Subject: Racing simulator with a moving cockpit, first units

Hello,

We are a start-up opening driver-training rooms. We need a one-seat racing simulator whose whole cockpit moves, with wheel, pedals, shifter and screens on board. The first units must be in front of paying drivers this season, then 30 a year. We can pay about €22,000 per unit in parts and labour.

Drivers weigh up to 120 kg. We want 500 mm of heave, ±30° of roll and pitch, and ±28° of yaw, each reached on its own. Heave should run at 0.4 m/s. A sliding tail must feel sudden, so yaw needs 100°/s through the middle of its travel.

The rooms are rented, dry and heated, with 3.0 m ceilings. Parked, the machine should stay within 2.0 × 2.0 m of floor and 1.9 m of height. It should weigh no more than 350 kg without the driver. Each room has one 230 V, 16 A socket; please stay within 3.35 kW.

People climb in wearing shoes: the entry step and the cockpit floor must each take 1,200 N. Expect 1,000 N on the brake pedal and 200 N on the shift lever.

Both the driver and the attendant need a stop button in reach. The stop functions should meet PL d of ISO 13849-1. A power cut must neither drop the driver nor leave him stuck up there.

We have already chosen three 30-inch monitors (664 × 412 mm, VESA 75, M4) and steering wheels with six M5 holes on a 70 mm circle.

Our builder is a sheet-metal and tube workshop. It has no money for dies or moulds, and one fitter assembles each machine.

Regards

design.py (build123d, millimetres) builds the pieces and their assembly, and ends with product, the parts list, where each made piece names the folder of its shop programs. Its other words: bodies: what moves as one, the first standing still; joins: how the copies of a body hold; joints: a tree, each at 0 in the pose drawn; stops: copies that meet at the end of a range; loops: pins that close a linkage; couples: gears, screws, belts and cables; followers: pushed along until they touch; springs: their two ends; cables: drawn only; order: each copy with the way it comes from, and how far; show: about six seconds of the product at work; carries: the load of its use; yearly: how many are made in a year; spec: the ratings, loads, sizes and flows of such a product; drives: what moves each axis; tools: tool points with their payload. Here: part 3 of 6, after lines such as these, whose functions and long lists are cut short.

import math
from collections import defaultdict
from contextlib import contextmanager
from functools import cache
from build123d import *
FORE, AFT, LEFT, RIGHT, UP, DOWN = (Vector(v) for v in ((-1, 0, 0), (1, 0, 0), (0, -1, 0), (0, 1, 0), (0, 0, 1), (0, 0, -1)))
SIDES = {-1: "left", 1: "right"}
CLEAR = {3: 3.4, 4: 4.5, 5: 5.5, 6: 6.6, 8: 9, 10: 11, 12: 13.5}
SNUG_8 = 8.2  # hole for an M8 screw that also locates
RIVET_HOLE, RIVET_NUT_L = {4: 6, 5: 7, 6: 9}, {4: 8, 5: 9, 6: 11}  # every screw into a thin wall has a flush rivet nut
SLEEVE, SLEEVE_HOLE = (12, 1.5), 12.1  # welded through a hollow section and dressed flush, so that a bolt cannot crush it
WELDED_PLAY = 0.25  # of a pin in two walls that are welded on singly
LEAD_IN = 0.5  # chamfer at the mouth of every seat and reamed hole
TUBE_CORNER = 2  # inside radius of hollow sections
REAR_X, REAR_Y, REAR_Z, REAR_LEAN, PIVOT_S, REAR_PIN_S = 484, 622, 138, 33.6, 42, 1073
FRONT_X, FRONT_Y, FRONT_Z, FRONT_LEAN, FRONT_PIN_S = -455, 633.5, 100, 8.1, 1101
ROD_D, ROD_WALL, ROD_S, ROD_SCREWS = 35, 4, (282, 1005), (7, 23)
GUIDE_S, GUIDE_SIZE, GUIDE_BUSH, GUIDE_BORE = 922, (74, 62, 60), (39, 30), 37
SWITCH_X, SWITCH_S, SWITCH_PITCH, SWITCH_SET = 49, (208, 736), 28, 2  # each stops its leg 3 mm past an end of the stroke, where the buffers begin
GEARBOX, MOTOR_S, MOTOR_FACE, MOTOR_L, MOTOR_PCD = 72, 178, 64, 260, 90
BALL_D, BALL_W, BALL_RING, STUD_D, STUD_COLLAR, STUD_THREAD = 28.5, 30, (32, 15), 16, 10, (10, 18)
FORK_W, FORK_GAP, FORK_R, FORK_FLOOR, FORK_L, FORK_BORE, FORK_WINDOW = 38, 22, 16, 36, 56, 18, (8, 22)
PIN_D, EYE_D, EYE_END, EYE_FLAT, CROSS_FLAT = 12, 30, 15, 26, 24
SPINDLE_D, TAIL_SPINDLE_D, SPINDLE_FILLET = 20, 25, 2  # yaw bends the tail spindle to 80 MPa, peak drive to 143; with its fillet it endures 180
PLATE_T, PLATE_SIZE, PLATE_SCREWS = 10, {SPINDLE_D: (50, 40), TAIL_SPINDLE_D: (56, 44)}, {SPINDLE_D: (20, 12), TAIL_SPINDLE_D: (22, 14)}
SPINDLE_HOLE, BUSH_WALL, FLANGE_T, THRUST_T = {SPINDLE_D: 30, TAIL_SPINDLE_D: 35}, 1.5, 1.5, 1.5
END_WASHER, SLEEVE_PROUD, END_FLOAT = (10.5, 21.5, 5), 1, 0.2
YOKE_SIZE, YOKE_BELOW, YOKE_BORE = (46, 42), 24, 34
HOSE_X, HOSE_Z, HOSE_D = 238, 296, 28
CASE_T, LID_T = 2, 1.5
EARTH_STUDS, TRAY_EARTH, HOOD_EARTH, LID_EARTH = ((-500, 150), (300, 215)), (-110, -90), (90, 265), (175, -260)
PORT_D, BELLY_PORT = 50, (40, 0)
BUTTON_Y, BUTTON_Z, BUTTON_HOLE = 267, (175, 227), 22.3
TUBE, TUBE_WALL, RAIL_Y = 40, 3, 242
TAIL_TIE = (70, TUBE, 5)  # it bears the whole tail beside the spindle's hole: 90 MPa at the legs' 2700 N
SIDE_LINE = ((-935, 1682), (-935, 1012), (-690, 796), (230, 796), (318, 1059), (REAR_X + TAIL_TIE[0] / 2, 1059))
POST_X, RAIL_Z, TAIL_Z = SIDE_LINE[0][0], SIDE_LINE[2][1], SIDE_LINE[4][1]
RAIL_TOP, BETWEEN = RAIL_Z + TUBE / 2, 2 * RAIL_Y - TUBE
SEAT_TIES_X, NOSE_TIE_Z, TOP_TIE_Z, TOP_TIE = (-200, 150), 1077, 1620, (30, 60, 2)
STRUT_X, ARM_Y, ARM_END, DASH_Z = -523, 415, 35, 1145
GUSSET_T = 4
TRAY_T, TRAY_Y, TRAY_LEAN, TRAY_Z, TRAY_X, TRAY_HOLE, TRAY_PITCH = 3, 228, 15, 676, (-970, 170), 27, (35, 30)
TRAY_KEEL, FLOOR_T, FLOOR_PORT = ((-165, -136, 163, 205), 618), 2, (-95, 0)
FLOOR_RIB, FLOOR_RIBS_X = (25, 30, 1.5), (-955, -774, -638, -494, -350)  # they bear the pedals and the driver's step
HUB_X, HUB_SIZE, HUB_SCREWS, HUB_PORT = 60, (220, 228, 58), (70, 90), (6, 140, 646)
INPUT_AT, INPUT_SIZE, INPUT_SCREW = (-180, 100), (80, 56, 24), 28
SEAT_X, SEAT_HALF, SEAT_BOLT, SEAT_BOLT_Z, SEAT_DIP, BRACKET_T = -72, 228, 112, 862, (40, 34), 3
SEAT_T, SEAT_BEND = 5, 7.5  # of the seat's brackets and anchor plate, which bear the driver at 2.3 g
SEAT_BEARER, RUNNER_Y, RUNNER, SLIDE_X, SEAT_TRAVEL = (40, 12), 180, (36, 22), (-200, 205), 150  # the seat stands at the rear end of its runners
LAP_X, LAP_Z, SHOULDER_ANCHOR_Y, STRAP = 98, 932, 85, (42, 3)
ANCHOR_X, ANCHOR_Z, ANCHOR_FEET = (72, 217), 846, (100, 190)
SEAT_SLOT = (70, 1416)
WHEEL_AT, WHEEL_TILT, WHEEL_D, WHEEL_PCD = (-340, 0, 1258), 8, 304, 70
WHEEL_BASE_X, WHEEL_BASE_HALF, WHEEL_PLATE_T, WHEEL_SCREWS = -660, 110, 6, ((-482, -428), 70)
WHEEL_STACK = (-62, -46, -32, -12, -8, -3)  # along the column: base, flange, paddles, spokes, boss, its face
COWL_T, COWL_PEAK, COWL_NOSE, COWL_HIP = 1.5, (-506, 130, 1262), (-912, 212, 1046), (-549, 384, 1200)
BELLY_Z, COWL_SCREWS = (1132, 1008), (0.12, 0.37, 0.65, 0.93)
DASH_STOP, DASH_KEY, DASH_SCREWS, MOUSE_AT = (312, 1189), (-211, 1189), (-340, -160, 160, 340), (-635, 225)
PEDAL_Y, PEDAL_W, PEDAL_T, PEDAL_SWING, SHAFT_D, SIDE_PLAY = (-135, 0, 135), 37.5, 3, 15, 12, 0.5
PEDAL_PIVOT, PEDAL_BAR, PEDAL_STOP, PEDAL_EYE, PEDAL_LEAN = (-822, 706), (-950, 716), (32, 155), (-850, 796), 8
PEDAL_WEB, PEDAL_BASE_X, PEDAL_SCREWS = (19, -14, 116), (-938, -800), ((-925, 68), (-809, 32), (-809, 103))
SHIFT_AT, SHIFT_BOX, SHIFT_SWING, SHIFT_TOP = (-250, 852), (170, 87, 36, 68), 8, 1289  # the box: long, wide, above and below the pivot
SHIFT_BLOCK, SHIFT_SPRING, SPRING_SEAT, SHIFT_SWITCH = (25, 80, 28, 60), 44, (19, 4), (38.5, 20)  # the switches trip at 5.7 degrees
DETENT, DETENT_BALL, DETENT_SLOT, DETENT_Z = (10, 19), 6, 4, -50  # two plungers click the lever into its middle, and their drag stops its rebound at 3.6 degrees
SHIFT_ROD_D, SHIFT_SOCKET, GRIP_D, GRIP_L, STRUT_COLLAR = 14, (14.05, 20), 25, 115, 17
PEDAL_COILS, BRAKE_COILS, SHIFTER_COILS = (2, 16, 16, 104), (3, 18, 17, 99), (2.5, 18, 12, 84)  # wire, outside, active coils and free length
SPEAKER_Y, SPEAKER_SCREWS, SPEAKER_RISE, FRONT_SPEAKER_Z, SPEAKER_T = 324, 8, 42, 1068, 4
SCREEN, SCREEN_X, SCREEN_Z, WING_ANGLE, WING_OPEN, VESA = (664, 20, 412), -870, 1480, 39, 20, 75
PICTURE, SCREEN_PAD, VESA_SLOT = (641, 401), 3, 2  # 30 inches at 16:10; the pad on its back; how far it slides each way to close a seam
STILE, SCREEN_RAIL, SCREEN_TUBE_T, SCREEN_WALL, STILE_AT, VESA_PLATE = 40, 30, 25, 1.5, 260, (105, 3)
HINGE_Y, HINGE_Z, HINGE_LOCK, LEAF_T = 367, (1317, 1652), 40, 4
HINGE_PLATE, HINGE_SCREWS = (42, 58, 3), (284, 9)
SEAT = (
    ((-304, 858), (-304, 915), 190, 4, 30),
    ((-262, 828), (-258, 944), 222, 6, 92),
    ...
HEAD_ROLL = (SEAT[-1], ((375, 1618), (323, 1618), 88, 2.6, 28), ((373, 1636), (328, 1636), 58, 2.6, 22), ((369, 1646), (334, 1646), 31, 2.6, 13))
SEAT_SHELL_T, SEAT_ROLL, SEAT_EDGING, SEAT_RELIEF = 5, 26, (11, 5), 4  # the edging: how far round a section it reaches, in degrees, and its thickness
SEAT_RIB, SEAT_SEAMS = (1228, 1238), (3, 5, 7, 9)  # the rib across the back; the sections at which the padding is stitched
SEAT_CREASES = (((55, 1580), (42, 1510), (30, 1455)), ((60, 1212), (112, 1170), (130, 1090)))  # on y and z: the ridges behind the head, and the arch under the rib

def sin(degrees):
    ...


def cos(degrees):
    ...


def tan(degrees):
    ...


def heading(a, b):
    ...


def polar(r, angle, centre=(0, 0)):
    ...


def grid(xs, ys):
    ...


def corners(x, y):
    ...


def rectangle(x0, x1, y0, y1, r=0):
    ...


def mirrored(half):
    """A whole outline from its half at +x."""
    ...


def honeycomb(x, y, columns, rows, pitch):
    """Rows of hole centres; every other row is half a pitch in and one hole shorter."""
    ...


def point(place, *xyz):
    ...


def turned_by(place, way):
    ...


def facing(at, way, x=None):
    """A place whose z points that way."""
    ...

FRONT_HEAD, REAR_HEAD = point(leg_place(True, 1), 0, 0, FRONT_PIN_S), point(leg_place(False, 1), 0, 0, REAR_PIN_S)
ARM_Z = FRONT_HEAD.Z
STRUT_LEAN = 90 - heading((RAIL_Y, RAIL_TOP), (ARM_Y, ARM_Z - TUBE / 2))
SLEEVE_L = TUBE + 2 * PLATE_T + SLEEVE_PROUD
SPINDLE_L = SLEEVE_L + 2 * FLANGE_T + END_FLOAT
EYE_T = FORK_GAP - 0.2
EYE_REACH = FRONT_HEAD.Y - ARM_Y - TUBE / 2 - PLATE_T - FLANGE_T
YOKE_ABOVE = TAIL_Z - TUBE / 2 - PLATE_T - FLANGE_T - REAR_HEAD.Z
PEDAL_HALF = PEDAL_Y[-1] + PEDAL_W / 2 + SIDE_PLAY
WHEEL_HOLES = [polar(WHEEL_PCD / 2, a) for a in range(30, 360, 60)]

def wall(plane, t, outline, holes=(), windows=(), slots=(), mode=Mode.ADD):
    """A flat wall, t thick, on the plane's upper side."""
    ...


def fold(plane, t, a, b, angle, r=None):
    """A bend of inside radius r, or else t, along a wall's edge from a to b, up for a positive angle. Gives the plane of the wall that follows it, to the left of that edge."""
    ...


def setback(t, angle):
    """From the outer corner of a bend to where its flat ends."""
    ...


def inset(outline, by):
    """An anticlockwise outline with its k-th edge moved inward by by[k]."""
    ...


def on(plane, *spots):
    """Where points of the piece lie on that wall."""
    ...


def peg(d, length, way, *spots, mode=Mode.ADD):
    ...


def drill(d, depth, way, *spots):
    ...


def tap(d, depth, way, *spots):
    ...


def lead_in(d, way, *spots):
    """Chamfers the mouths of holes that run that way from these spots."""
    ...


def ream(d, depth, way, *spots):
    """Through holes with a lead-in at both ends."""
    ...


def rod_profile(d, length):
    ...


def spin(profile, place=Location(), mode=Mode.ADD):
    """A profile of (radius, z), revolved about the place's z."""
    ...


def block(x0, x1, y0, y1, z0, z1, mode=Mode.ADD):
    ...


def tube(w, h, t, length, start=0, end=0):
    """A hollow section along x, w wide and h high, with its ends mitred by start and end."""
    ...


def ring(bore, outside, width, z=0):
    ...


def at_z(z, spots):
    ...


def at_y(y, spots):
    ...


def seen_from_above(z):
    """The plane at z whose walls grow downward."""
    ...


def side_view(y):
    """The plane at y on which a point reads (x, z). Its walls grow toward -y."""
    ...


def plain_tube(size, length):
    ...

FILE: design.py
@cache
def make_motor_rotor():
    fins = MOTOR_L - 70
    with BuildPart() as part:
        spin([(0, -40), (9.5, -40), (9.5, 22.1), (22, 22.1), (22, fins - 14.1), (9.5, fins - 14.1), (9.5, fins + 8), (0, fins + 8)])
        block(-3, 3, 0, 12, -36, -10)
    return part.part


ROD = rod_profile(ROD_D, ROD_S[1] - ROD_S[0])


@cache
def make_rod():
    """The chamfer leads its lower end through the wiper."""
    with BuildPart() as part:
        spin(ROD)
        drill(ROD_D - 2 * ROD_WALL, ROD[-1][1], UP, (0, 0, 0))
        drill(SNUG_8, ROD_D, LEFT, *((0, 0, s) for s in ROD_SCREWS))
    return part.part


def plug_profile(collar, d, journal):
    spigot, top = ROD_D / 2 - ROD_WALL - 0.15, collar + journal
    return [(0, -20), (spigot - 1, -20), (spigot, -19), (spigot, 0), (ROD_D / 2, 0), (ROD_D / 2, collar - 1), (ROD_D / 2 - 1, collar), (d / 2, collar), (d / 2, top - 0.5), (d / 2 - 0.5, top), (0, top)]


FRONT_ROD_PLUG = plug_profile(FRONT_PIN_S - FORK_L - THRUST_T - ROD_S[1], STUD_D - 0.02, FORK_L - FORK_FLOOR + THRUST_T + 0.15)
REAR_ROD_PLUG = plug_profile(REAR_PIN_S - FORK_L - ROD_S[1], FORK_BORE - 0.04, FORK_L - FORK_FLOOR - 1)
PLUG_THREAD = (10, 22)


def rod_plug(profile):
    with BuildPart() as part:
        spin(profile)
        tap(*PLUG_THREAD, DOWN, (0, 0, profile[-1][1]))
    return part.part


@cache
def make_front_rod_plug():
    """The front fork swivels on it."""
    return rod_plug(FRONT_ROD_PLUG)


@cache
def make_rear_rod_plug():
    """The rear fork is clamped to it."""
    return rod_plug(REAR_ROD_PLUG)


# The heads


@cache
def make_fork():
    with BuildPart() as part:
        with BuildSketch(Plane.YZ):
            Circle(FORK_R)
            Rectangle(2 * FORK_R, FORK_L, align=(Align.CENTER, Align.MAX))
        extrude(amount=FORK_W / 2, both=True)
        block(-FORK_GAP / 2, FORK_GAP / 2, -FORK_R, FORK_R, -FORK_FLOOR, FORK_R, Mode.SUBTRACT)
        ream(PIN_D, FORK_W, AFT, (-FORK_W / 2, 0, 0))
        drill(FORK_WINDOW[0], FORK_W, AFT, (-FORK_W / 2, 0, -FORK_WINDOW[1]))
        drill(FORK_BORE, FORK_L - FORK_FLOOR, UP, (0, 0, -FORK_L))
        lead_in(FORK_BORE, UP, (0, 0, -FORK_L))
    return part.part


def spindle(d, z):
    """The journal that runs in a sleeve in the frame, from its filleted shoulder at z up."""
    r, end = d / 2 - 0.02, z + SPINDLE_L
    return [(r, z, SPINDLE_FILLET), (r, end - LEAD_IN), (r - LEAD_IN, end), (0, end)]


def eye(z, way, flat):
    """Two flats and a cross hole at z, near the end that points that way."""
    for k in (-1, 1):
        block(k * EYE_T / 2, k * EYE_D, -EYE_D, EYE_D, z + way * EYE_END, z - way * flat, Mode.SUBTRACT)
    ream(PIN_D + 2, EYE_T, AFT, (-EYE_T / 2, 0, z))


EYE_SHAFT = [(0, -EYE_END), (EYE_D / 2 - 4, -EYE_END), (EYE_D / 2, 4 - EYE_END), (EYE_D / 2, EYE_REACH), *spindle(SPINDLE_D, EYE_REACH)]


@cache
def make_eye_shaft():
    with BuildPart() as part:
        spin(EYE_SHAFT)
        tap(*PLUG_THREAD, DOWN, (0, 0, EYE_SHAFT[-1][1]))
        eye(0, -1, EYE_FLAT)
    return part.part

CROSS_END, CROSS_GROOVE = REAR_HEAD.Y + EYE_END, YOKE_SIZE[1] / 2 + 2.1
CROSS_HALF = [(EYE_D / 2 - 0.02, CROSS_GROOVE), (14.3, CROSS_GROOVE), (14.3, CROSS_GROOVE + 1.6), (EYE_D / 2 - 0.02, CROSS_GROOVE + 1.6), (EYE_D / 2 - 0.02, CROSS_END - 4), (EYE_D / 2 - 4, CROSS_END), (0, CROSS_END)]
TAIL_CROSS = [*((r, -z) for r, z in reversed(CROSS_HALF)), *CROSS_HALF]


@cache
def make_tail_cross():
    """Joins both rear rods; the cockpit pitches about it. Its grooves are to DIN 471."""
    with BuildPart() as part:
        spin(TAIL_CROSS)
        for k in (-1, 1):
            eye(k * REAR_HEAD.Y, k, CROSS_FLAT)
    return part.part


TAIL_YOKE = [(0, -YOKE_BELOW), (24, -YOKE_BELOW), (30, 0), (30, YOKE_ABOVE), *spindle(TAIL_SPINDLE_D, YOKE_ABOVE)]


@cache
def make_tail_yoke():
    """The cockpit yaws about its spindle."""
    with BuildPart() as part:
        spin(TAIL_YOKE)
        tap(*PLUG_THREAD, DOWN, (0, 0, TAIL_YOKE[-1][1]))
        block(-YOKE_SIZE[0] / 2, YOKE_SIZE[0] / 2, -YOKE_SIZE[1] / 2, YOKE_SIZE[1] / 2, -YOKE_BELOW, 200, Mode.INTERSECT)
        ream(YOKE_BORE, YOKE_SIZE[1], RIGHT, (0, -YOKE_SIZE[1] / 2, 0))
    return part.part


def plate_outline(d):
    long, wide = PLATE_SIZE[d]
    return rectangle(-long / 2, long / 2, -wide / 2, wide / 2, 4)


def sleeve_profile(d):
    r = SPINDLE_HOLE[d] / 2 - 0.05
    return [(r, PLATE_T), (r, SLEEVE_L - LEAD_IN), (r - LEAD_IN, SLEEVE_L), (0, SLEEVE_L)]


def spindle_sleeve(d):
    """One piece with its flange. It holds both bushes in line and stands proud of the far plate, so its turned length alone sets the spindle's float"""
    with BuildPart() as part:
        wall(Plane.XY, PLATE_T, plate_outline(d), holes=[(5, corners(*PLATE_SCREWS[d]))])
        spin([(0, PLATE_T), *sleeve_profile(d)])
        ream(d + 2 * BUSH_WALL, SLEEVE_L, UP, (0, 0, 0))
    return part.part


def spindle_plate(d):
    with BuildPart() as part:
        wall(Plane.XY, PLATE_T, plate_outline(d), holes=[(CLEAR[5], corners(*PLATE_SCREWS[d])), (SPINDLE_HOLE[d], [(0, 0)])])
    return part.part


@cache
def make_spindle_sleeve():
    return spindle_sleeve(SPINDLE_D)


@cache
def make_tail_sleeve():
    return spindle_sleeve(TAIL_SPINDLE_D)


@cache
def make_spindle_plate():
    return spindle_plate(SPINDLE_D)


@cache
def make_tail_plate():
    return spindle_plate(TAIL_SPINDLE_D)


def bush(bore, outside, length, flange=0, flange_t=0):
    """A wrapped bush, sold about 0.05 larger than its H7 seat and drawn as it sits"""
    r = bore / 2 + 0.02
    foot = [(r, -flange_t, flange_t + 1), (flange / 2, -flange_t), (flange / 2, 0)] if flange else [(r, 0)]  # the bend of a flange clears its shaft's fillet
    with BuildPart() as part:
        spin([*foot, (outside / 2, 0), (outside / 2, length), (r, length)])
    return part.part


@cache
def make_bush_12():
    return bush(PIN_D, PIN_D + 2, 15)


@cache
def make_bush_16():
    return bush(STUD_D, STUD_D + 2, 10)


@cache
def make_guide_bush():
    return bush(ROD_D + 0.04, *GUIDE_BUSH)


@cache
def make_flanged_bush_20():
    return bush(SPINDLE_D, SPINDLE_D + 2 * BUSH_WALL, 10, 30, FLANGE_T)


@cache
def make_flanged_bush_25():
    return bush(TAIL_SPINDLE_D, TAIL_SPINDLE_D + 2 * BUSH_WALL, 15, 35, FLANGE_T)


@cache
def make_flanged_bush_30():
    return bush(EYE_D, YOKE_BORE, 14, 42, 2)


@cache
def make_thrust_washer():
    return bush(STUD_D, 30, THRUST_T)


@cache
def make_end_washer():
    with BuildPart() as part:
        ring(*END_WASHER)
    return part.part


def spindle_washer(d):
    with BuildPart() as part:
        ring(END_WASHER[0], SPINDLE_HOLE[d], END_WASHER[2])
    return part.part


@cache
def make_spindle_washer():
    return spindle_washer(SPINDLE_D)


@cache
def make_tail_washer():
    return spindle_washer(TAIL_SPINDLE_D)


def circlip(groove, outside, t):
    with BuildPart() as part:
        ring(groove, outside, t)
        block(-groove / 14, groove / 14, 0, outside, 0, t, Mode.SUBTRACT)
    return part.part


@cache
def make_circlip():
    return circlip(28.6, 36, 1.5)


@cache
def make_steady_circlip():
    return circlip(14.3, 19, 1)


@cache
def make_e_clip():
    with BuildPart() as part:
        ring(9, 18.5, 1.1)
        block(-10, 0, -3.8, 3.8, 0, 1.1, Mode.SUBTRACT)
    return part.part


# The cockpit's frame

HEADINGS = [heading(a, b) for a, b in zip(SIDE_LINE, SIDE_LINE[1:])]
MITRES = [0, *((b - a) / 2 for a, b in zip(HEADINGS, HEADINGS[1:])), 0]
SIDE_LENGTHS = [math.dist(a, b) for a, b in zip(SIDE_LINE, SIDE_LINE[1:])]
SEAT_BOLTS = (SEAT_X - SEAT_BOLT, SEAT_X + SEAT_BOLT)
RUNNER_TOP, RUNNER_HOLES = RAIL_Z + RUNNER[1], grid(SEAT_TIES_X, (-RUNNER_Y, RUNNER_Y))
STRUT_L = (ARM_Z - TUBE / 2 - RAIL_TOP) / cos(STRUT_LEAN)
DASH_HALF = RAIL_Y + (DASH_Z - RAIL_TOP) * tan(STRUT_LEAN) - TUBE / 2 / cos(STRUT_LEAN)
DASH_X, DASH_TOP = STRUT_X + TUBE / 2, DASH_Z + TUBE / 2
ARM_L = FRONT_X + ARM_END - STRUT_X + TUBE / 2
STUB_L = HINGE_Y - RAIL_Y


def side_tube(k, *bracket_at):
    """The k-th tube of a side. Its y lies in the side's plane; its holes serve either side."""
    tube(TUBE, TUBE, TUBE_WALL, SIDE_LENGTHS[k], MITRES[k], -MITRES[k + 1])
    for x in bracket_at:
        drill(RIVET_HOLE[5], TUBE, UP, *((x + dx, dy, -TUBE / 2) for dx, dy in corners(SPEAKER_SCREWS, SPEAKER_SCREWS)))


@cache
def make_post():
    with BuildPart() as part:
        side_tube(0, SIDE_LINE[0][1] - FRONT_SPEAKER_Z)
    return part.part


@cache
def make_diagonal():
    with BuildPart() as part:
        side_tube(1)
    return part.part


@cache
def make_rail():
    with BuildPart() as part:
        side_tube(2)
    return part.part


@cache
def make_upright():
    with BuildPart() as part:
        side_tube(3)
    return part.part


@cache
def make_tail_arm():
    with BuildPart() as part:
        side_tube(4, REAR_X - SIDE_LINE[4][0])
    return part.part


def spindle_holes(d, x):
    drill(SPINDLE_HOLE[d], TUBE, UP, (x, 0, -TUBE / 2))
    drill(CLEAR[5], TUBE, UP, *((x + dx, dy, -TUBE / 2) for dx, dy in corners(*PLATE_SCREWS[d])))


@cache
def make_tail_tie():
    with BuildPart() as part:
        tube(*TAIL_TIE, BETWEEN)
        spindle_holes(TAIL_SPINDLE_D, BETWEEN / 2)
    return part.part


@cache
def make_tie():
    with BuildPart() as part:
        tube(TUBE, TUBE, TUBE_WALL, BETWEEN)
    return part.part


@cache
def make_seat_bearer():
    """A flat bar between the rails, under both seat runners"""
    w, t = SEAT_BEARER
    with BuildPart() as part:
        block(0, BETWEEN, -w / 2, w / 2, -t / 2, t / 2)
        drill(CLEAR[8], t, UP, *((BETWEEN / 2 + k * RUNNER_Y, 0, -t / 2) for k in SIDES))
    return part.part


@cache
def make_top_tie():
    with BuildPart() as part:
        tube(*TOP_TIE, BETWEEN)
    return part.part


@cache
def make_strut():
    with BuildPart() as part:
        tube(TUBE, TUBE, TUBE_WALL, STRUT_L, -STRUT_LEAN, -STRUT_LEAN)
    return part.part


@cache
def make_head_arm():
    with BuildPart() as part:
        tube(TUBE, TUBE, TUBE_WALL, ARM_L)
        spindle_holes(SPINDLE_D, ARM_L - ARM_END)
    return part.part


@cache
def make_dash_tube():
    with BuildPart() as part:
        tube(TUBE, TUBE, TUBE_WALL, 2 * DASH_HALF, -STRUT_LEAN, STRUT_LEAN)
        drill(RIVET_HOLE[4], TUBE_WALL, DOWN, *((DASH_HALF + y, 0, TUBE / 2) for y in DASH_SCREWS))
    return part.part


@cache
def make_hinge_stub():
    with BuildPart() as part:
        tube(TUBE, TUBE, TUBE_WALL, STUB_L)
        drill(SLEEVE_HOLE, TUBE, UP, *((STUB_L - TUBE / 2 - x, 0, -TUBE / 2) for x in (0, HINGE_LOCK)))
        drill(RIVET_HOLE[5], TUBE_WALL, LEFT, *((HINGE_SCREWS[0] - RAIL_Y - TUBE / 2, TUBE / 2, k * HINGE_SCREWS[1]) for k in SIDES))
    return part.part


@cache
def make_tube_sleeve():
    return plain_tube(SLEEVE, TUBE)


def tube_plug(w, h, t):
    """Its ribs, 0.5 larger than the bore, are drawn pressed flat"""
    with BuildPart() as part:
        wall(Plane.XY, 2, rectangle(-w / 2, w / 2, -h / 2, h / 2, t + TUBE_CORNER))
        wall(Plane.XY.offset(-8), 8, rectangle(t - w / 2, w / 2 - t, t - h / 2, h / 2 - t, TUBE_CORNER))
    return part.part


@cache
def make_tube_plug():
    return tube_plug(TUBE, TUBE, TUBE_WALL)


@cache
def make_stile_plug():
    return tube_plug(STILE, SCREEN_TUBE_T, SCREEN_WALL)


@cache
def make_tail_gusset():
    """Its corner lies in the knee under the tail arm."""
    down = HEADINGS[3] + 180
    with BuildPart() as part:
        wall(Plane.XY, GUSSET_T, [(0, 0), polar(105, down), polar(8, down + 90, polar(105, down)), (120, -8), (120, 0)], holes=[(30, [(16, -28)]), (16, [(56, -18), (-9, -62)])])
    return part.part


@cache
def make_nose_gusset():
    """A slotted fin round the outside of the front knee, which is its origin."""
    along, out = HEADINGS[1], HEADINGS[1] - 90
    knee = lambda by: polar(by / cos(MITRES[1]), 180 + MITRES[1])
    with BuildPart() as part:
        wall(Plane.XY, GUSSET_T, [(0, 0), (0, 110), (-8, 110), (*knee(30), 14), polar(8, out, polar(110, along)), polar(110, along)],
             holes=[(18, [knee(14.5)])], slots=[(10, [(-11, 20), (-11, 38)]), (10, [polar(11, out, polar(r, along)) for r in (20, 38)])])
    return part.part


def tray_plane(side):
    """The inner face of a tray side."""
    return Plane((0, side * TRAY_Y, RAIL_Z - TUBE / 2), x_dir=AFT, z_dir=(0, -cos(TRAY_LEAN), side * sin(TRAY_LEAN)))


def down_tray(spots):
    return [(x, (z - RAIL_Z + TUBE / 2) / cos(TRAY_LEAN), *r) for x, z, *r in spots]


@cache
def make_tray_side():
    (x0, x1, x2, x3), keel = TRAY_KEEL
    top, hem = RAIL_Z - TUBE / 2, TRAY_Z - 3
    holes = honeycomb(-745, 697, 17, 3, TRAY_PITCH) + honeycomb(-150, 697, 10, 1, TRAY_PITCH) + honeycomb(-115, 637, 8, 1, TRAY_PITCH) + honeycomb(-132.5, 667, 9, 1, TRAY_PITCH)
    with BuildPart() as part:
        wall(Plane.XY, TRAY_T, down_tray([(TRAY_X[0], hem, 4), (x0, hem), (x1, keel, 6), (x2, keel, 6), (x3, top), (-800, top), (TRAY_X[0], 716, 4)]),
             holes=[(TRAY_HOLE, down_tray(holes))], windows=[down_tray(rectangle(-140, 35, 723, 766, 8)), down_tray([(53, 723, 6), (168, 723, 6), (180, 766, 6), (53, 766, 6)])])
    return part.part


FLOOR_HALF = TRAY_Y - (RAIL_Z - TUBE / 2 - TRAY_Z) * tan(TRAY_LEAN)
HUB_HOLES = [(HUB_X + x, y) for x, y in corners(*HUB_SCREWS)]
INPUT_HOLES = [(INPUT_AT[0] + k * INPUT_SCREW, INPUT_AT[1]) for k in SIDES]
PEDAL_HOLES = [(x, k * y) for x, y in PEDAL_SCREWS for k in SIDES]
RIB_Z = TRAY_Z + FLOOR_T + FLOOR_RIB[0] / 2
RIB_HALF = FLOOR_HALF + (RIB_Z - TRAY_Z) * tan(TRAY_LEAN)


@cache
def make_tray_floor():
    """The screws of the seat runners are driven through it."""
    with BuildPart() as part:
        wall(Plane.XY, FLOOR_T, rectangle(*TRAY_X, -FLOOR_HALF, FLOOR_HALF),
             holes=[(TRAY_HOLE, honeycomb(-770, -168, 12, 9, (48, 42))), (CLEAR[5], HUB_HOLES + PEDAL_HOLES), (CLEAR[4], INPUT_HOLES),
                    (CLEAR[6], [TRAY_EARTH]), (PORT_D, [FLOOR_PORT]), (18, RUNNER_HOLES)])
    return part.part


@cache
def make_floor_rib():
    with BuildPart() as part:
        tube(*FLOOR_RIB, 2 * RIB_HALF, -TRAY_LEAN, TRAY_LEAN)
    return part.part


@cache
def make_cockpit_hub():
    """Splits what the hose brings: screen power and video, USB, sound and the stop loop."""
    (x, y, z), port = HUB_SIZE, Vector(HUB_PORT) - Vector(HUB_X, 0, TRAY_Z)
    with BuildPart() as part:
        wall(Plane.XY.offset(-z), z, rectangle(-x / 2, x / 2, -y / 2, y / 2, 6))
        peg(38, 50, FORE, port)
        peg(32, port.Y - y / 2, LEFT, port + FORE * 32)
        drill(HOSE_D + 0.4, 14, FORE, port)
        drill(5, 12, DOWN, *at_z(0, corners(*HUB_SCREWS)))
    return part.part


@cache
def make_input_box():
    """Reads the pedals and the shifter, and reports them to the computer as a USB game controller."""
    x, y, z = INPUT_SIZE
    with BuildPart() as part:
        wall(Plane.XY, z, rectangle(-x / 2, x / 2, -y / 2, y / 2, 4))
        drill(4, 10, UP, *((k * INPUT_SCREW, 0, 0) for k in SIDES))
    return part.part


# Cowl and dashboard


def crease(plane, a, b, c):
    """The angle of the fold from a to b whose next wall passes through c."""
    a, b, c = (plane.to_local_coords(Vector(p)) for p in (a, b, c))
    return heading((0, 0), ((c - a).dot(UP.cross((b - a).normalized())), c.Z))


def height_on(plane, x, y):
    return Vector(x, y, plane.origin.Z - plane.z_dir.dot(Vector(x, y, plane.origin.Z) - plane.origin) / plane.z_dir.Z)


def flip(spot, side):
    x, y, *rest = spot
    return (x, side * y, *rest)


def part_way(a, b, start, end):
    """The stretch of an edge that begins start after a and stops end before b."""
    way = heading(a, b)
    return polar(start, way, a), polar(-end, way, b)


PEAK, NOSE, HIP = (Vector(p) for p in (COWL_PEAK, COWL_NOSE, COWL_HIP))
COWL_SIDE = Plane(PEAK, z_dir=(HIP - PEAK).cross(NOSE - PEAK))
COWL_END = height_on(COWL_SIDE, DASH_X, HIP.Y)
COWL_TOP = Plane((NOSE.X, 0, NOSE.Z), x_dir=(PEAK.X - NOSE.X, 0, PEAK.Z - NOSE.Z), z_dir=(PEAK.Z - NOSE.Z, 0, NOSE.X - PEAK.X))
SKIRT_OUT = UP.cross(HIP - NOSE).normalized()
BELLY = Plane((NOSE.X, 0, BELLY_Z[1]), x_dir=(STRUT_X - TUBE / 2 - NOSE.X, 0, BELLY_Z[0] - BELLY_Z[1]), z_dir=(BELLY_Z[1] - BELLY_Z[0], 0, STRUT_X - TUBE / 2 - NOSE.X))
SKIRT_FOOT = [height_on(BELLY, p.X, p.Y) for p in (NOSE, HIP)]
SKIRT_SCREWS = [SKIRT_FOOT[0] + (SKIRT_FOOT[1] - SKIRT_FOOT[0]) * f + UP * 16 for f in COWL_SCREWS]


@cache
def make_cowl():
    t, notch, top = COWL_T, WHEEL_BASE_HALF + 2, COWL_TOP
    ridge, nose = crease(top, PEAK, NOSE, HIP), crease(top, NOSE, flip(NOSE, -1), NOSE + DOWN)
    rim = inset(on(top, NOSE, PEAK, flip(PEAK, -1), flip(NOSE, -1)), {0: setback(t, ridge), 2: setback(t, ridge), 3: setback(t, nose)})
    bay = [height_on(top, x, y) for x, y in ((PEAK.X, notch), (WHEEL_BASE_X - 2, notch), (WHEEL_BASE_X - 2, -notch), (PEAK.X, -notch))]
    with BuildPart() as part:
        wall(top, t, [*rim[:2], *on(top, *bay), *rim[2:]])
        front = fold(top, t, *part_way(rim[0], rim[3], 1, 1), nose)
        wall(front, t, rectangle(0, math.dist(rim[0], rim[3]) - 2, 0, NOSE.Z - BELLY_Z[1] - 6))
        for k, edge in ((1, part_way(rim[1], rim[0], 0, 22)), (-1, part_way(rim[3], rim[2], 22, 0))):
            side = fold(top, t, *edge, ridge)
            peak, tip, hip, end = (flip(p, k) for p in (PEAK, NOSE, HIP, COWL_END))
            drop = crease(side, *(hip, tip)[::k], Vector(hip) + DOWN)
            a, b = on(side, hip, tip)
            out = heading(a, b) + 90 * k
            hem = part_way(polar(-setback(t, drop), out, a), polar(-setback(t, drop), out, b), 0, 26)
            root = [(0, 0), (math.dist(*edge), 0)][::k]
            wall(side, t, [*root, hem[1], hem[0], *on(side, Vector(end) + (Vector(tip) - Vector(peak)) * 0.004)])
            skirt = fold(side, t, *hem[::k], drop)
            ends = [(0, 0), (math.dist(*hem), 0)][::k]
            wall(skirt, t, [*ends, *on(skirt, *(flip(p, k) for p in (SKIRT_FOOT[0] + (SKIRT_FOOT[1] - SKIRT_FOOT[0]) * 0.055, SKIRT_FOOT[1])))],
                 holes=[(CLEAR[4], on(skirt, *(flip(p, k) for p in SKIRT_SCREWS)))])
    return part.part


@cache
def make_belly_panel():
    """Closes the cowl from below and takes its screws."""
    t, inner = CASE_T, RAIL_Y - TUBE / 2
    a, b = (height_on(BELLY, *tuple(p - SKIRT_OUT * COWL_T)[:2]) for p in SKIRT_FOOT)
    angle = crease(BELLY, a, b, a + UP)
    a, b = on(BELLY, a, b)
    edge = part_way(*(polar(setback(t, angle), heading(a, b) - 90, p) for p in (a, b)), 30, 18)
    aft = on(BELLY, height_on(BELLY, STRUT_X - TUBE / 2, 0))[0][0]
    half = [(-22, inner), (-4, inner), (2, inner - 16), edge[0], edge[1], (aft, edge[1][1])]
    with BuildPart() as part:
        wall(BELLY, t, [*half, *(flip(p, -1) for p in reversed(half))], holes=[(PORT_D, [BELLY_PORT])])
        for k in SIDES:
            flange = fold(BELLY, t, *[flip(p, k) for p in edge][::k], angle)
            wall(flange, t, rectangle(0, math.dist(*edge), 0, 18), holes=[(RIVET_HOLE[4], on(flange, *(flip(p, k) for p in SKIRT_SCREWS)))])
    return part.part


@cache
def make_dash_panel():
    """Drawn on y and z."""
    notch, peak = WHEEL_BASE_HALF + 2, height_on(COWL_SIDE, DASH_X, PEAK.Y).Z
    with BuildPart() as part:
        wall(Plane.XY, CASE_T, mirrored([(HIP.Y - 14, DASH_Z - TUBE / 2 + 2, 3), (HIP.Y, DASH_TOP), (HIP.Y, COWL_END.Z, 3), (PEAK.Y, peak), (notch, peak, 3), (notch, DASH_TOP - 1, 3)]),
             holes=[(CLEAR[4], [(y, DASH_Z) for y in DASH_SCREWS]), (BUTTON_HOLE, [DASH_STOP, DASH_KEY])])
    return part.part


WHEEL_SCREW_HOLES = grid(WHEEL_SCREWS[0], (-WHEEL_SCREWS[1], WHEEL_SCREWS[1]))
COLUMN = facing(WHEEL_AT, (cos(WHEEL_TILT), 0, sin(WHEEL_TILT)), RIGHT)


@cache
def make_wheel_plate():
    with BuildPart() as part:
        wall(Plane.XY, WHEEL_PLATE_T, rectangle(STRUT_X - TUBE / 2 + 8, -410, -100, 100, 10), holes=[(CLEAR[6], WHEEL_SCREW_HOLES)])
    return part.part


@cache
def make_wheel_base():
    low, high, half = DASH_TOP + WHEEL_PLATE_T, 1312, WHEEL_BASE_HALF
    face = point(COLUMN, 0, 0, WHEEL_STACK[0])
    front = lambda z: face.X - (z - face.Z) * tan(WHEEL_TILT)
    with BuildPart() as part:
        wall(side_view(half), 2 * half, [(WHEEL_BASE_X, low), (front(low), low, 6), (front(high), high, 16), (-520, high - 8, 80), (WHEEL_BASE_X, low + 48, 20)])
        wall(Plane.YZ.offset(WHEEL_BASE_X), 300, mirrored([(half, low), (half, 1262, 20), (62, high + 4)]), mode=Mode.INTERSECT)
        drill(40.1, 40, turned_by(COLUMN, DOWN), face)
        drill(6, 14, UP, *at_z(low, WHEEL_SCREW_HOLES))
    return part.part


@cache
def make_wheel_shaft():
    base, flange, face = WHEEL_STACK[:3]
    with BuildPart() as part:
        spin([(0, base - 39.9), (20, base - 39.9), (20, base + 0.1), (30, base + 0.1), (42, flange), (42, face), (0, face)])
        drill(5, 13, DOWN, *at_z(face, WHEEL_HOLES))
    return part.part


@cache
def make_paddles():
    low, high = WHEEL_STACK[2:4]
    with BuildPart() as part:
        wall(Plane.XY.offset(low), 3, mirrored([(40, -14), (84, -14, 6), (72, -78, 8), (104, -72, 14), (122, 0, 150), (104, 72, 14), (72, 78, 8), (84, 14, 6), (40, 14)]))
        peg(84, high - low, UP, (0, 0, low))
        drill(CLEAR[5], high - low, UP, *at_z(low, WHEEL_HOLES))
    return part.part


@cache
def make_steering_wheel():
    low, high, reach = *WHEEL_STACK[3:5], WHEEL_D / 2 - 15
    with BuildPart() as part:
        Torus(reach, 15)
        wall(Plane.XY.offset(low), high - low, mirrored([(17, 2 - reach), (22, -44, 20), (52, -24, 20), (reach - 2, -18), (reach - 2, 18), (52, 26, 30), (26, 50, 30)]), holes=[(CLEAR[5], WHEEL_HOLES)])
        peg(44, 12, UP, (0, 0, high))
    return part.part


@cache
def make_wheel_boss():
    with BuildPart() as part:
        with BuildSketch():
            Circle(44)
            Circle(22.5, mode=Mode.SUBTRACT)
        extrude(amount=WHEEL_STACK[5] - WHEEL_STACK[4])
        drill(CLEAR[5], 10, UP, *at_z(0, WHEEL_HOLES))
    return part.part


@cache
def make_mouse_magnet():
    """Keeps the mouse on the moving cowl"""
    with BuildPart() as part:
        peg(20, 3, UP, (0, 0, 0))
    return part.part


@cache
def make_mouse():
    rows = ((0, 0, 64, 32), (10, 0, 67, 35), (25, 10, 50, 28), (36, 20, 18, 12))
    with BuildPart() as part:
        for z, x, long, wide in rows:
            with BuildSketch(Plane.XY.offset(z)):
                with Locations((x, 0)):
                    Ellipse(long, wide)
        loft()
        peg(20, 7, RIGHT, (-30, -3.5, 19))
        drill(20.1, 3, UP, (0, 0, 0))
    return part.part


# Pedals and shifter

PEDAL_FRAME = Pos(*PEDAL_PIVOT) * Rot(0, 0, PEDAL_LEAN)
EYE_IN_PEDAL = tuple(point(PEDAL_FRAME.inverse(), *PEDAL_EYE))[:2]
STOP_AT = polar(PEDAL_STOP[0], PEDAL_STOP[1], PEDAL_PIVOT)
PEDAL_SHAFTS = (PEDAL_PIVOT, STOP_AT, PEDAL_BAR)
PEDAL_STRUT_L = math.dist(PEDAL_BAR, PEDAL_EYE)
PEDAL_STROKE = PEDAL_STRUT_L - math.dist(PEDAL_BAR, polar(math.dist(PEDAL_PIVOT, PEDAL_EYE), heading(PEDAL_PIVOT, PEDAL_EYE) + PEDAL_SWING, PEDAL_PIVOT))
PEDAL_SPRING_L = round(PEDAL_STRUT_L - 2 * STRUT_COLLAR, 2)
SHIFT_Y = RAIL_Y + TUBE / 2 + SHIFT_BOX[1] / 2
SHIFT_SPRING_L = SHIFT_BOX[0] / 2 - BRACKET_T - SHIFT_BLOCK[0] / 2 + SPRING_SEAT[1]
SHIFT_HOLES = [(x + dx, -SHIFT_SWITCH[1]) for x, dx in corners(SHIFT_SWITCH[0], SWITCH_PITCH / 2)]
DETENT_WAY = (DETENT_Z + DETENT_SLOT, -SHIFT_BOX[3] - DETENT_SLOT)  # the slot runs out at the wall's edge, so that the ball can come in
BALL_SUNK = SHIFT_BLOCK[1] / 2 - SHIFT_BOX[1] / 2 + BRACKET_T + round(math.sqrt(DETENT_BALL ** 2 - DETENT_SLOT ** 2) / 2, 2)
SHIFT_ROD_L = SHIFT_TOP - GRIP_L - SHIFT_AT[1] - SHIFT_BLOCK[2]


@cache
def make_pedal():
    """The pad, with the web that is welded to its two cheeks."""
    low, high = PEDAL_WEB[1:]
    with BuildPart() as part:
        wall(Plane.XY, PEDAL_T, mirrored([(PEDAL_W / 2, low), (PEDAL_W / 2, high), (22, 124, 3), (22, 168, 5)]), holes=[(7, [*grid((-11, 11), (135, 157)), (0, 146)])])
    return part.part


@cache
def make_pedal_cheek():
    """It swings about the origin; its slot stops it both ways."""
    (web, low, high), stop = PEDAL_WEB, PEDAL_STOP[1] - PEDAL_LEAN
    half = PEDAL_SWING / 2 - math.degrees((WELDED_PLAY / 2 - 0.02) / PEDAL_STOP[0])
    with BuildPart() as part:
        wall(Plane.XY, PEDAL_T, [(web, low), (web, 160), (web - 6, 160), (-3, high, 10), (-30, 106, 12), (-36, 40, 20), (-46, 12, 12), (-14, low, 8)], holes=[(SHAFT_D + WELDED_PLAY, [(0, 0), EYE_IN_PEDAL]), (14, [(-8, 58)])],
             slots=[(SHAFT_D + WELDED_PLAY, [polar(PEDAL_STOP[0], stop - PEDAL_SWING / 2 + k * half) for k in (1, 0, -1)])])
    return part.part


def pedal_wall(plane, foot):
    """A wall that carries the three shafts, from that height up; its nose reaches over the first floor rib."""
    (x0, x1), nose, chin = PEDAL_BASE_X, PEDAL_BAR[0] - 14, RIB_Z + FLOOR_RIB[0] / 2 + 1
    edge = [(x0, foot), (x1, foot), (x1, 722, 6), (STOP_AT[0], 736, 20), (nose, 730, 6), (nose, chin, 6), (x0, chin)]
    wall(plane, PEDAL_T, on(plane, *((x, 0, *z) for x, *z in edge)), holes=[(SHAFT_D + WELDED_PLAY, on(plane, *at_y(0, PEDAL_SHAFTS))), (20, on(plane, (-882, 0, 711), (-916, 0, 711)))])


@cache
def make_pedal_web():
    """Bears the shafts right beside a pedal."""
    with BuildPart() as part:
        pedal_wall(side_view(0), TRAY_Z + FLOOR_T + PEDAL_T)
    return part.part


@cache
def make_pedal_base():
    t, (x0, x1), low = PEDAL_T, PEDAL_BASE_X, TRAY_Z + FLOOR_T
    floor, half = Plane.XY.offset(low), PEDAL_HALF - PEDAL_T
    with BuildPart() as part:
        wall(floor, t, rectangle(x0, x1, -half, half), holes=[(CLEAR[5], PEDAL_HOLES)])
        for k in SIDES:
            pedal_wall(fold(floor, t, *[(x0, k * half), (x1, k * half)][::k], 90), low + 2 * t)
    return part.part


SHAFT_HALF, CLIP_GROOVE = PEDAL_HALF + PEDAL_T + SIDE_PLAY + 4, (4.5, 2.7, 4)  # to DIN 6799: its radius, and its flanks from the end
PEDAL_SHAFT = rod_profile(SHAFT_D, 2 * SHAFT_HALF)
SHAFT_GROOVES = CLIP_GROOVE[1:], tuple(2 * SHAFT_HALF - z for z in CLIP_GROOVE[1:])


@cache
def make_pedal_shaft():
    with BuildPart() as part:
        spin(PEDAL_SHAFT)
        for flanks in SHAFT_GROOVES:
            spin(rectangle(CLIP_GROOVE[0], SHAFT_D, *sorted(flanks)), mode=Mode.SUBTRACT)
    return part.part


def strut_eye(z, width):
    peg(20, width, AFT, (-width / 2, 0, z))
    drill(SHAFT_D + 0.06, width, AFT, (-width / 2, 0, z))


@cache
def make_strut_barrel():
    """It holds the travel sensor."""
    top = PEDAL_STRUT_L - STRUT_COLLAR - PEDAL_STROKE - 6
    with BuildPart() as part:
        spin([(0, 7), (5.5, 7), (5.5, STRUT_COLLAR - 3), (10, STRUT_COLLAR - 3), (10, STRUT_COLLAR), (5.5, STRUT_COLLAR), (5.5, top), (3.03, top), (3.03, STRUT_COLLAR), (0, STRUT_COLLAR)])
        strut_eye(0, PEDAL_W)
    return part.part


@cache
def make_strut_rod():
    low, collar = STRUT_COLLAR + PEDAL_STROKE + 0.05, PEDAL_STRUT_L - STRUT_COLLAR
    with BuildPart() as part:
        spin([(0, low), (3, low), (3, collar), (10, collar), (10, collar + 3), (5.5, collar + 3), (5.5, PEDAL_STRUT_L - 7), (0, PEDAL_STRUT_L - 7)])
        strut_eye(PEDAL_STRUT_L, PEDAL_W - 2 * PEDAL_T - 2 * SIDE_PLAY)
    return part.part


def coil(coils, length):
    """The room that a fitted spring fills"""
    wire, outside = coils[:2]
    with BuildPart() as part:
        ring(outside - 2 * wire, outside, length)
    return part.part


@cache
def make_pedal_spring():
    return coil(PEDAL_COILS, PEDAL_SPRING_L)


@cache
def make_brake_spring():
    return coil(BRAKE_COILS, PEDAL_SPRING_L)


@cache
def make_shifter_spring():
    return coil(SHIFTER_COILS, SHIFT_SPRING_L)


@cache
def make_shifter_box():
    """Its origin is the lever's pivot; the ends of its slot stop the lever."""
    t, (long, wide, above, below) = BRACKET_T, SHIFT_BOX
    top, x, y = seen_from_above(above), long / 2 - 2 * t, wide / 2 - 2 * t
    throw = above * tan(SHIFT_SWING) + SHIFT_ROD_D / 2 / cos(SHIFT_SWING) - 8
    deep = above + below - 2 * t
    with BuildPart() as part:
        wall(top, t, rectangle(-x, x, -y, wide / 2 - t), slots=[(16, [(-throw, 0), (throw, 0)])])
        cheek = fold(top, t, (x - 0.5, -y), (0.5 - x, -y), 90)
        wall(cheek, t, [(0, 0), (2 * x - 1, 0), (2 * x + 2, 3), (2 * x + 2, deep), (-3, deep), (-3, 3)], holes=[(SHAFT_D + WELDED_PLAY, on(cheek, (0, 0, 0)))],
             slots=[(DETENT_SLOT, on(cheek, *((0, 0, z) for z in DETENT_WAY)))])
        for k in SIDES:
            end = fold(top, t, *[(k * x, wide / 2 - t), (k * x, 0.5 - y)][::k], 90)
            wall(end, t, rectangle(0, wide / 2 - t + y - 0.5, 0, deep), holes=[(CLEAR[6], on(end, (0, 0, -SHIFT_SPRING)))])
    return part.part


@cache
def make_shifter_plate():
    """The box's inner wall; it is welded to the rail, and both switches are set in its slots."""
    long, _, above, below = SHIFT_BOX
    with BuildPart() as part:
        wall(Plane.XY, BRACKET_T, mirrored([(long / 2, -below), (long / 2, above, 2 * BRACKET_T)]), holes=[(SHAFT_D + WELDED_PLAY, [(0, 0)])],
             slots=[(CLEAR[5], [(x + k * SWITCH_SET, z) for k in SIDES]) for x, z in SHIFT_HOLES] + [(DETENT_SLOT, [(0, z) for z in DETENT_WAY])])
    return part.part


@cache
def make_shifter_block():
    long, wide, above, below = SHIFT_BLOCK
    with BuildPart() as part:
        block(-long / 2, long / 2, -wide / 2, wide / 2, -below, above)
        ream(SHAFT_D + 0.03, wide, RIGHT, (0, -wide / 2, 0))
        drill(*SHIFT_SOCKET, DOWN, (0, 0, above))
        lead_in(SHIFT_SOCKET[0], DOWN, (0, 0, above))
        for k in SIDES:
            drill(*SPRING_SEAT, (-k, 0, 0), (k * long / 2, 0, -SHIFT_SPRING))
            tap(DETENT[0], DETENT[1] + 3, LEFT * k, (0, k * wide / 2, DETENT_Z))
    return part.part


BALL_TRAVEL = 1.4


@cache
def make_detent_plunger():
    """Its mouth lies at z = 0. Its spring is left out"""
    (d, length), bore, floor = DETENT, DETENT_BALL / 2 + 0.03, -BALL_SUNK - DETENT_BALL / 2 - BALL_TRAVEL
    with BuildPart() as part:
        spin([(0, -length), (d / 2, -length), (d / 2, 0), (bore - 0.55, 0), (bore, -0.8), (bore, floor), (0, floor)])
    return part.part


@cache
def make_detent_ball():
    with BuildPart() as part:
        Sphere(DETENT_BALL / 2)
    return part.part

@cache
def make_shifter_sleeve():
    with BuildPart() as part:
        spin([(SHIFT_ROD_D / 2 - 0.1, 0), (10, 0), (10, 24), (SHIFT_ROD_D / 2 - 0.1, 30)])
    return part.part


def pin_profile(grip):
    """A headed pin with a groove for a DIN 6799 clip."""
    r, groove = PIN_D / 2 - 0.015, grip + 0.2
    return [(0, -3), (8.5, -3), (9, -2.5), (9, 0), (r, 0), (r, groove), (4.5, groove), (4.5, groove + 1.3), (r, groove + 1.3), (r, groove + 3.3), (r - 0.7, groove + 4), (0, groove + 4)]


HEAD_PIN, SHIFTER_PIN = pin_profile(FORK_W), pin_profile(SHIFT_BOX[1] + SIDE_PLAY)
SHIFT_ROD_END, SHIFT_THREAD = [(SHIFT_ROD_D / 2, 0), (4.7, 0), (4.7, 3), (6, 3), (6, 27), (5, 28), (0, 28)], (12, 32)
SHIFTER_ROD = [*((r, z - SHIFT_SOCKET[1]) for r, z in rod_profile(SHIFT_ROD_D, 0)[:3]), *((r, SHIFT_ROD_L + z) for r, z in SHIFT_ROD_END)]
SHIFTER_GRIP = [(0, 0), (10, 0), (GRIP_D / 2, 6), (GRIP_D / 2, GRIP_L - 3), (9, GRIP_L), (0, GRIP_L)]


@cache
def make_head_pin():
    with BuildPart() as part:
        spin(HEAD_PIN)
    return part.part


@cache
def make_shifter_pin():
    with BuildPart() as part:
        spin(SHIFTER_PIN)
    return part.part


@cache
def make_shifter_rod():
    with BuildPart() as part:
        spin(SHIFTER_ROD)
    return part.part


@cache
def make_shifter_grip():
    with BuildPart() as part:
        spin(SHIFTER_GRIP)
        tap(*SHIFT_THREAD, UP, (0, 0, 0))
    return part.part


# Seat and harness


def seat_spot(row, angle, wall_t=0, padded=False):
    """A point of a section, from the right rim at 0 degrees round the back to the left rim; on the shell, wall_t inside it, or on the padding."""
    back, rim, half, square, padding = row
    back, rim = (Vector(x, 0, z) for x, z in (back, rim))
    way, deep = (back - rim).normalized(), (back - rim).length - SEAT_ROLL / 2
    a, b = (half + 1 - SEAT_ROLL, deep - SEAT_SHELL_T - padding) if padded else (half - wall_t, deep - wall_t)
    size = (abs(cos(angle)) ** square + abs(sin(angle)) ** square) ** (-1 / square)
    return rim + way * (SEAT_ROLL / 2 + b * size * sin(angle)) + RIGHT * (a * size * cos(angle))


def seat_curve(row, **where):
    angles = range(0, 181, 10)
    return Edge.make_spline([seat_spot(row, a, **where) for a in angles], parameters=list(angles))


def shell_section(row, outside=0, inside=SEAT_SHELL_T):
    outer, inner = seat_curve(row, wall_t=outside), seat_curve(row, wall_t=inside)
    return Wire([outer, Edge.make_line(outer @ 1, inner @ 1), inner.reversed(), Edge.make_line(inner @ 0, outer @ 0)])


def padding_section(row, under):
    """Padding that lies under inside the shell, rolls over its rim and ends as an edging on its outside."""
    below, face, (reach, t) = seat_curve(row, wall_t=under), seat_curve(row, padded=True), SEAT_EDGING
    edges = [below, face.reversed()]
    for end, k in ((0, 1), (1, -1)):
        angle, rim = 180 * end, Vector(row[1][0], k * (row[2] + 1 - SEAT_ROLL / 2), row[1][1])
        lip = [below @ end, *(seat_spot(row, angle + k * a, -out) for a, out in ((0, 1), (reach, 1), (reach, t), (0, t)))]
        edges += [*(Edge.make_line(a, b) for a, b in zip(lip, lip[1:])), Edge.make_three_point_arc(lip[-1], rim, face @ end)]
    return Wire([edges[0], *edges[7:], edges[1], *(edge.reversed() for edge in reversed(edges[2:7]))])


BRACKET_WEB = Plane((0, 0, 0), x_dir=FORE, z_dir=RIGHT)


def belt_slots(more=0, mode=Mode.SUBTRACT):
    for k in SIDES:
        wall(Plane.YZ.offset(280), 120, [], slots=[(30 + more, [(k * (SEAT_SLOT[0] + d), SEAT_SLOT[1] - d / 3) for d in (-20, 20)])], mode=mode)
    wall(side_view(260), 520, [], slots=[(26 + more, [(LAP_X + d, LAP_Z) for d in (-20, 20)])], mode=mode)


@cache
def make_seat_shell():
    """The surrounds of its belt slots, a rib across its back and its creases stand out."""
    with BuildPart() as relief:
        belt_slots(26, Mode.ADD)
        block(280, 400, -170, 170, *SEAT_RIB)
        wall(Plane.YZ.offset(240), 160, [], slots=[(10, [(k * y, z) for y, z in crease_]) for crease_, k in grid(SEAT_CREASES, SIDES)])
        add(Solid.make_loft([shell_section(row, -SEAT_RELIEF, SEAT_SHELL_T / 2) for row in SEAT]), mode=Mode.INTERSECT)
    with BuildPart() as part:
        add(Solid.make_loft([shell_section(row) for row in SEAT]))
        add(relief.part)
        belt_slots()
        for k in SIDES:
            spots = [(x, k * SEAT_HALF, SEAT_BOLT_Z) for x in SEAT_BOLTS]
            peg(26, 16, (0, -k, 0), *spots)
            drill(8, 14, (0, -k, 0), *spots)
    return part.part


@cache
def make_seat_padding():
    with BuildPart() as part:
        add(Solid.make_loft([padding_section(row, SEAT_SHELL_T) for row in SEAT]))
        for row in SEAT_SEAMS:
            seam = Edge.make_spline([seat_spot(SEAT[row], a, padded=True) for a in range(20, 161, 10)])
            sweep(Face(Wire.make_circle(4, Plane(seam @ 0, z_dir=seam % 0))), seam, mode=Mode.SUBTRACT)
        belt_slots()
        for k in SIDES:
            drill(27, 17, (0, -k, 0), *((x, k * SEAT_HALF, SEAT_BOLT_Z) for x in SEAT_BOLTS))
    return part.part


@cache
def make_head_roll():
    with BuildPart() as part:
        add(Solid.make_loft([padding_section(row, 0) for row in HEAD_ROLL]))
    return part.part


@cache
def make_seat_bracket():
    """It stands on z = 0 with its web at y = 0; its foot reaches inward to a runner, and is screwed down under each seat bolt."""
    t, web, half, bolt, knee = SEAT_T, BRACKET_WEB, SEAT_BOLT + 18, SEAT_BOLT_Z - RUNNER_TOP, SEAT_T + SEAT_BEND
    with BuildPart() as part:
        wall(web, t, mirrored([(half, knee), (half, bolt + 16, 14), (SEAT_BOLT - 16, bolt + 16, 20), (*SEAT_DIP, 30)]), holes=[(CLEAR[8], [(k * SEAT_BOLT, bolt) for k in SIDES])])
        foot = fold(web, t, (half, knee), (-half, knee), -90, SEAT_BEND)
        wall(foot, t, rectangle(0, 2 * half, 0, SEAT_HALF - RUNNER_Y + 13 - SEAT_BEND), holes=[(CLEAR[8], on(foot, *((k * SEAT_BOLT, RUNNER_Y - SEAT_HALF, 0) for k in SIDES)))])
    return part.part


ANCHORS = [*((Vector(LAP_X, k * SEAT_HALF, ANCHOR_Z), RIGHT * k) for k in SIDES), *((Vector(ANCHOR_X[1] - SEAT_T, k * SHOULDER_ANCHOR_Y, ANCHOR_Z), AFT) for k in SIDES)]


@cache
def make_anchor_plate():
    """Holds all four ends of the harness, and slides with the seat. Its rear flange runs from slide to slide, and is the beam for the shoulder straps"""
    t, floor, high = SEAT_T, Plane.XY.offset(RUNNER_TOP), ANCHOR_Z - RUNNER_TOP + 14 - SEAT_T - SEAT_BEND
    x0, x1, half, bay, flange = ANCHOR_X[0], ANCHOR_X[1] - t - SEAT_BEND, SEAT_HALF - SEAT_BEND, RUNNER_Y - 20, RUNNER_Y + 14
    side = [(x1 - 45, bay, 20), (x0, bay), (x0, half), (LAP_X + 30, half), (x1, flange)]
    with BuildPart() as part:
        wall(floor, t, [*side, *(flip(p, -1) for p in reversed(side))], holes=[(CLEAR[8], grid(ANCHOR_FEET, (-RUNNER_Y, RUNNER_Y)))])
        edges = [*([(x0, k * half), (LAP_X + 30, k * half)][::k] for k in SIDES), [(x1, flange), (x1, -flange)]]
        for edge, anchors in zip(edges, (ANCHORS[:1], ANCHORS[1:2], ANCHORS[2:])):
            tab, long = fold(floor, t, *edge, 90, SEAT_BEND), math.dist(*edge)
            wall(tab, t, [(0, 0), (long, 0), (long, high, 10), (0, high, 10)], holes=[(CLEAR[8], on(tab, *(spot for spot, _ in anchors)))])
    return part.part


RUNNER_BASE, RUNNER_LUG = 9, 10


@cache
def make_seat_runner():
    """The fixed rail; the ends of its groove stop the slide. Its balls and latch are left out"""
    (w, h), (x0, x1) = RUNNER, (SEAT_TIES_X[0] - 20, SEAT_TIES_X[1] + 20)
    with BuildPart() as part:
        wall(Plane.YZ.offset(x0), x1 - x0, mirrored([(w / 2, 0), (w / 2, h - 4), (10.1, h - 4), (10.1, h - 7), (w / 2 - 3, h - 7), (w / 2 - 3, RUNNER_BASE)]))
        block(-RUNNER_LUG - SEAT_TRAVEL, RUNNER_LUG, -5, 5, RUNNER_BASE - 5, RUNNER_BASE, Mode.SUBTRACT)
        drill(8, RUNNER_BASE, UP, *((x, 0, 0) for x in SEAT_TIES_X))
    return part.part


@cache
def make_seat_slide():
    (w, h), (x0, x1) = RUNNER, SLIDE_X
    with BuildPart() as part:
        wall(Plane.YZ.offset(x0), x1 - x0, mirrored([(w / 2 - 3.1, RUNNER_BASE + 0.05), (w / 2 - 3.1, h - 7.05), (10, h - 7.05), (10, h)]))
        block(-RUNNER_LUG, RUNNER_LUG, -4, 4, RUNNER_BASE - 4, RUNNER_BASE + 1)
        drill(8, h, DOWN, *((x, 0, h) for x in SEAT_BOLTS + ANCHOR_FEET))
    return part.part


@cache
def make_runner_handle():
    """Lifts both latches; it lies under the front of the seat."""
    root, tip, z = SLIDE_X[0], SLIDE_X[0] - 90, RUNNER_BASE + 6
    with BuildPart() as part:
        with BuildLine():
            FilletPolyline((root, -RUNNER_Y, z), (tip, -RUNNER_Y, z), (tip, RUNNER_Y, z), (root, RUNNER_Y, z), radius=25)
        with BuildSketch(Plane.YZ.offset(root)):
            with Locations((-RUNNER_Y, z)):
                Circle(4)
        sweep()
    return part.part


def strap(across, *path):
    """Webbing through these points, as wide as STRAP along across."""
    path = [Vector(p) for p in path]
    ways = [(b - a).normalized() for a, b in zip(path, path[1:])]
    sections = []
    for p, before, after in zip(path, [ways[0], *ways], [*ways, ways[-1]]):
        normal = (before + after).cross(across).normalized()
        sections.append(Wire.make_polygon([p + across * (i * STRAP[0] / 2) + normal * (j * STRAP[1] / 2) for i, j in ((1, 1), (-1, 1), (-1, -1), (1, -1))]))
    add(Solid.make_loft(sections, ruled=True))


def on_seat(row, y, gap, padded=False):
    spot = seat_spot(SEAT[row], 90, padded=padded)
    return spot + (spot - Vector(SEAT[row][1][0], 0, SEAT[row][1][1])).normalized() * gap + RIGHT * y


@cache
def make_harness():
    """Four points: the shoulder straps meet in a Y behind the seat, and part again under the adjuster."""
    buckle, rear, flank = Vector(10, 0, 914), ANCHOR_X[1] + STRAP[1] / 2, SEAT_HALF + SEAT_T + STRAP[1] / 2
    (y, z), back, beside = SEAT_SLOT, 376, STRAP[0] / 2 + 1
    with BuildPart() as part:
        peg(74, 16, UP, buckle + DOWN * 8)
        block(back - 8, back + 8, -27, 27, 1240, 1272)
        wall(Plane.YZ.offset(back - 3), 6, mirrored([(21, 1260), (21, 1312), (48, 1354)]))
        wall(Plane((back, 0, 1250), x_dir=RIGHT, z_dir=(cos(16), 0, -sin(16))).offset(-3), 6, mirrored([(46, -130), (21, -20), (21, 0)]))
        for k in SIDES:
            strap(RIGHT, buckle + Vector(0, k * beside, -3), *(on_seat(row, k * y, -24, True) for row in range(5, 12)), (312, k * y, z - 8), (330, k * y, z), (back - 12, k * y, z), (back, k * (y - 8), z - 12), (back, k * beside, 1350))
            strap(RIGHT, (back - 126 * sin(16), k * beside, 1250 - 126 * cos(16)), *(on_seat(row, k * aside, 10) for row, aside in ((7, 40), (6, 64))), (rear + 14, k * SHOULDER_ANCHOR_Y, ANCHOR_Z + 40),
                  *((rear, k * SHOULDER_ANCHOR_Y, ANCHOR_Z + up) for up in (22, 16, -17)))
            chest = [on_seat(row, k * y, -24, True) for row in (6, 7)]
            with Locations(facing((chest[0] + chest[1]) / 2, chest[1] - chest[0], RIGHT)):
                Box(STRAP[0] + 10, 12, 34)
            strap(AFT, buckle + Vector(-4, k * 12, 4), buckle + Vector(10, k * 60, 5), (LAP_X - 10, k * 150, LAP_Z - 6), (LAP_X, k * 195, LAP_Z), (LAP_X, k * 226, LAP_Z), (LAP_X, k * flank, LAP_Z - 12),
                  *((LAP_X, k * flank, ANCHOR_Z + up) for up in (40, -17)))
        for spot, way in ANCHORS:
            drill(SNUG_8, 10, way, spot)
    return part.part


# Screens and speakers. In a screen's own frame x runs across it, y up, z toward the driver

VESA_HOLES = corners(VESA / 2, VESA / 2)
SCREEN_SOCKET, STILE_L = -118, SCREEN[2] - 2


@cache
def make_monitor():
    (w, t, h), (wide, high) = SCREEN, PICTURE
    with BuildPart() as part:
        wall(Plane.XY.offset(SCREEN_PAD - t), t - SCREEN_PAD, rectangle(-w / 2, w / 2, -h / 2, h / 2, 2))
        block(-wide / 2, wide / 2, -high / 2, high / 2, -1, 0, Mode.SUBTRACT)
        wall(Plane.XY.offset(-t), SCREEN_PAD, rectangle(-72, 72, -160, 70, 4))
        drill(4, 10, UP, *at_z(-t, VESA_HOLES))
    return part.part


@cache
def make_stile():
    with BuildPart() as part:
        tube(STILE, SCREEN_TUBE_T, SCREEN_WALL, STILE_L)
    return part.part


@cache
def make_screen_rail():
    with BuildPart() as part:
        tube(SCREEN_RAIL, SCREEN_TUBE_T, SCREEN_WALL, 2 * STILE_AT - STILE)
    return part.part


@cache
def make_vesa_channel():
    """A channel between the rails; its slots are to VESA 75. Four spacers bring the seat out past its flanges and the frame, so that a flat-backed monitor fits."""
    w, t = VESA_PLATE
    back, half, high = Plane.XY, w / 2 + 1, SCREEN[2] / 2 - SCREEN_RAIL - 0.5
    with BuildPart() as part:
        wall(back, t, [(half, -SCREEN[2] / 2 + 5), (half, SCREEN[2] / 2 - 5), (-half, SCREEN[2] / 2 - 5), (-half, -SCREEN[2] / 2 + 5)],
             holes=[(64, [(0, 0), (0, 111)])], windows=[rectangle(-30, 30, SCREEN_SOCKET - 17, SCREEN_SOCKET + 17, 4)], slots=[(CLEAR[4], [(x + k * VESA_SLOT, y) for k in SIDES]) for x, y in VESA_HOLES])
        for k in SIDES:
            flange = fold(back, t, *[(k * half, high), (k * half, -high)][::k], 90)
            wall(flange, t, rectangle(0, 2 * high, 0, 18))
    return part.part


def screen_place(side):
    turn = Pos(SCREEN_X, side * (SCREEN[0] / 2 + 1), SCREEN_Z) * Rot(0, 0, -side * WING_ANGLE)
    return turn * Pos(0, side * SCREEN[0] / 2, 0) * facing((0, 0, 0), AFT, RIGHT)
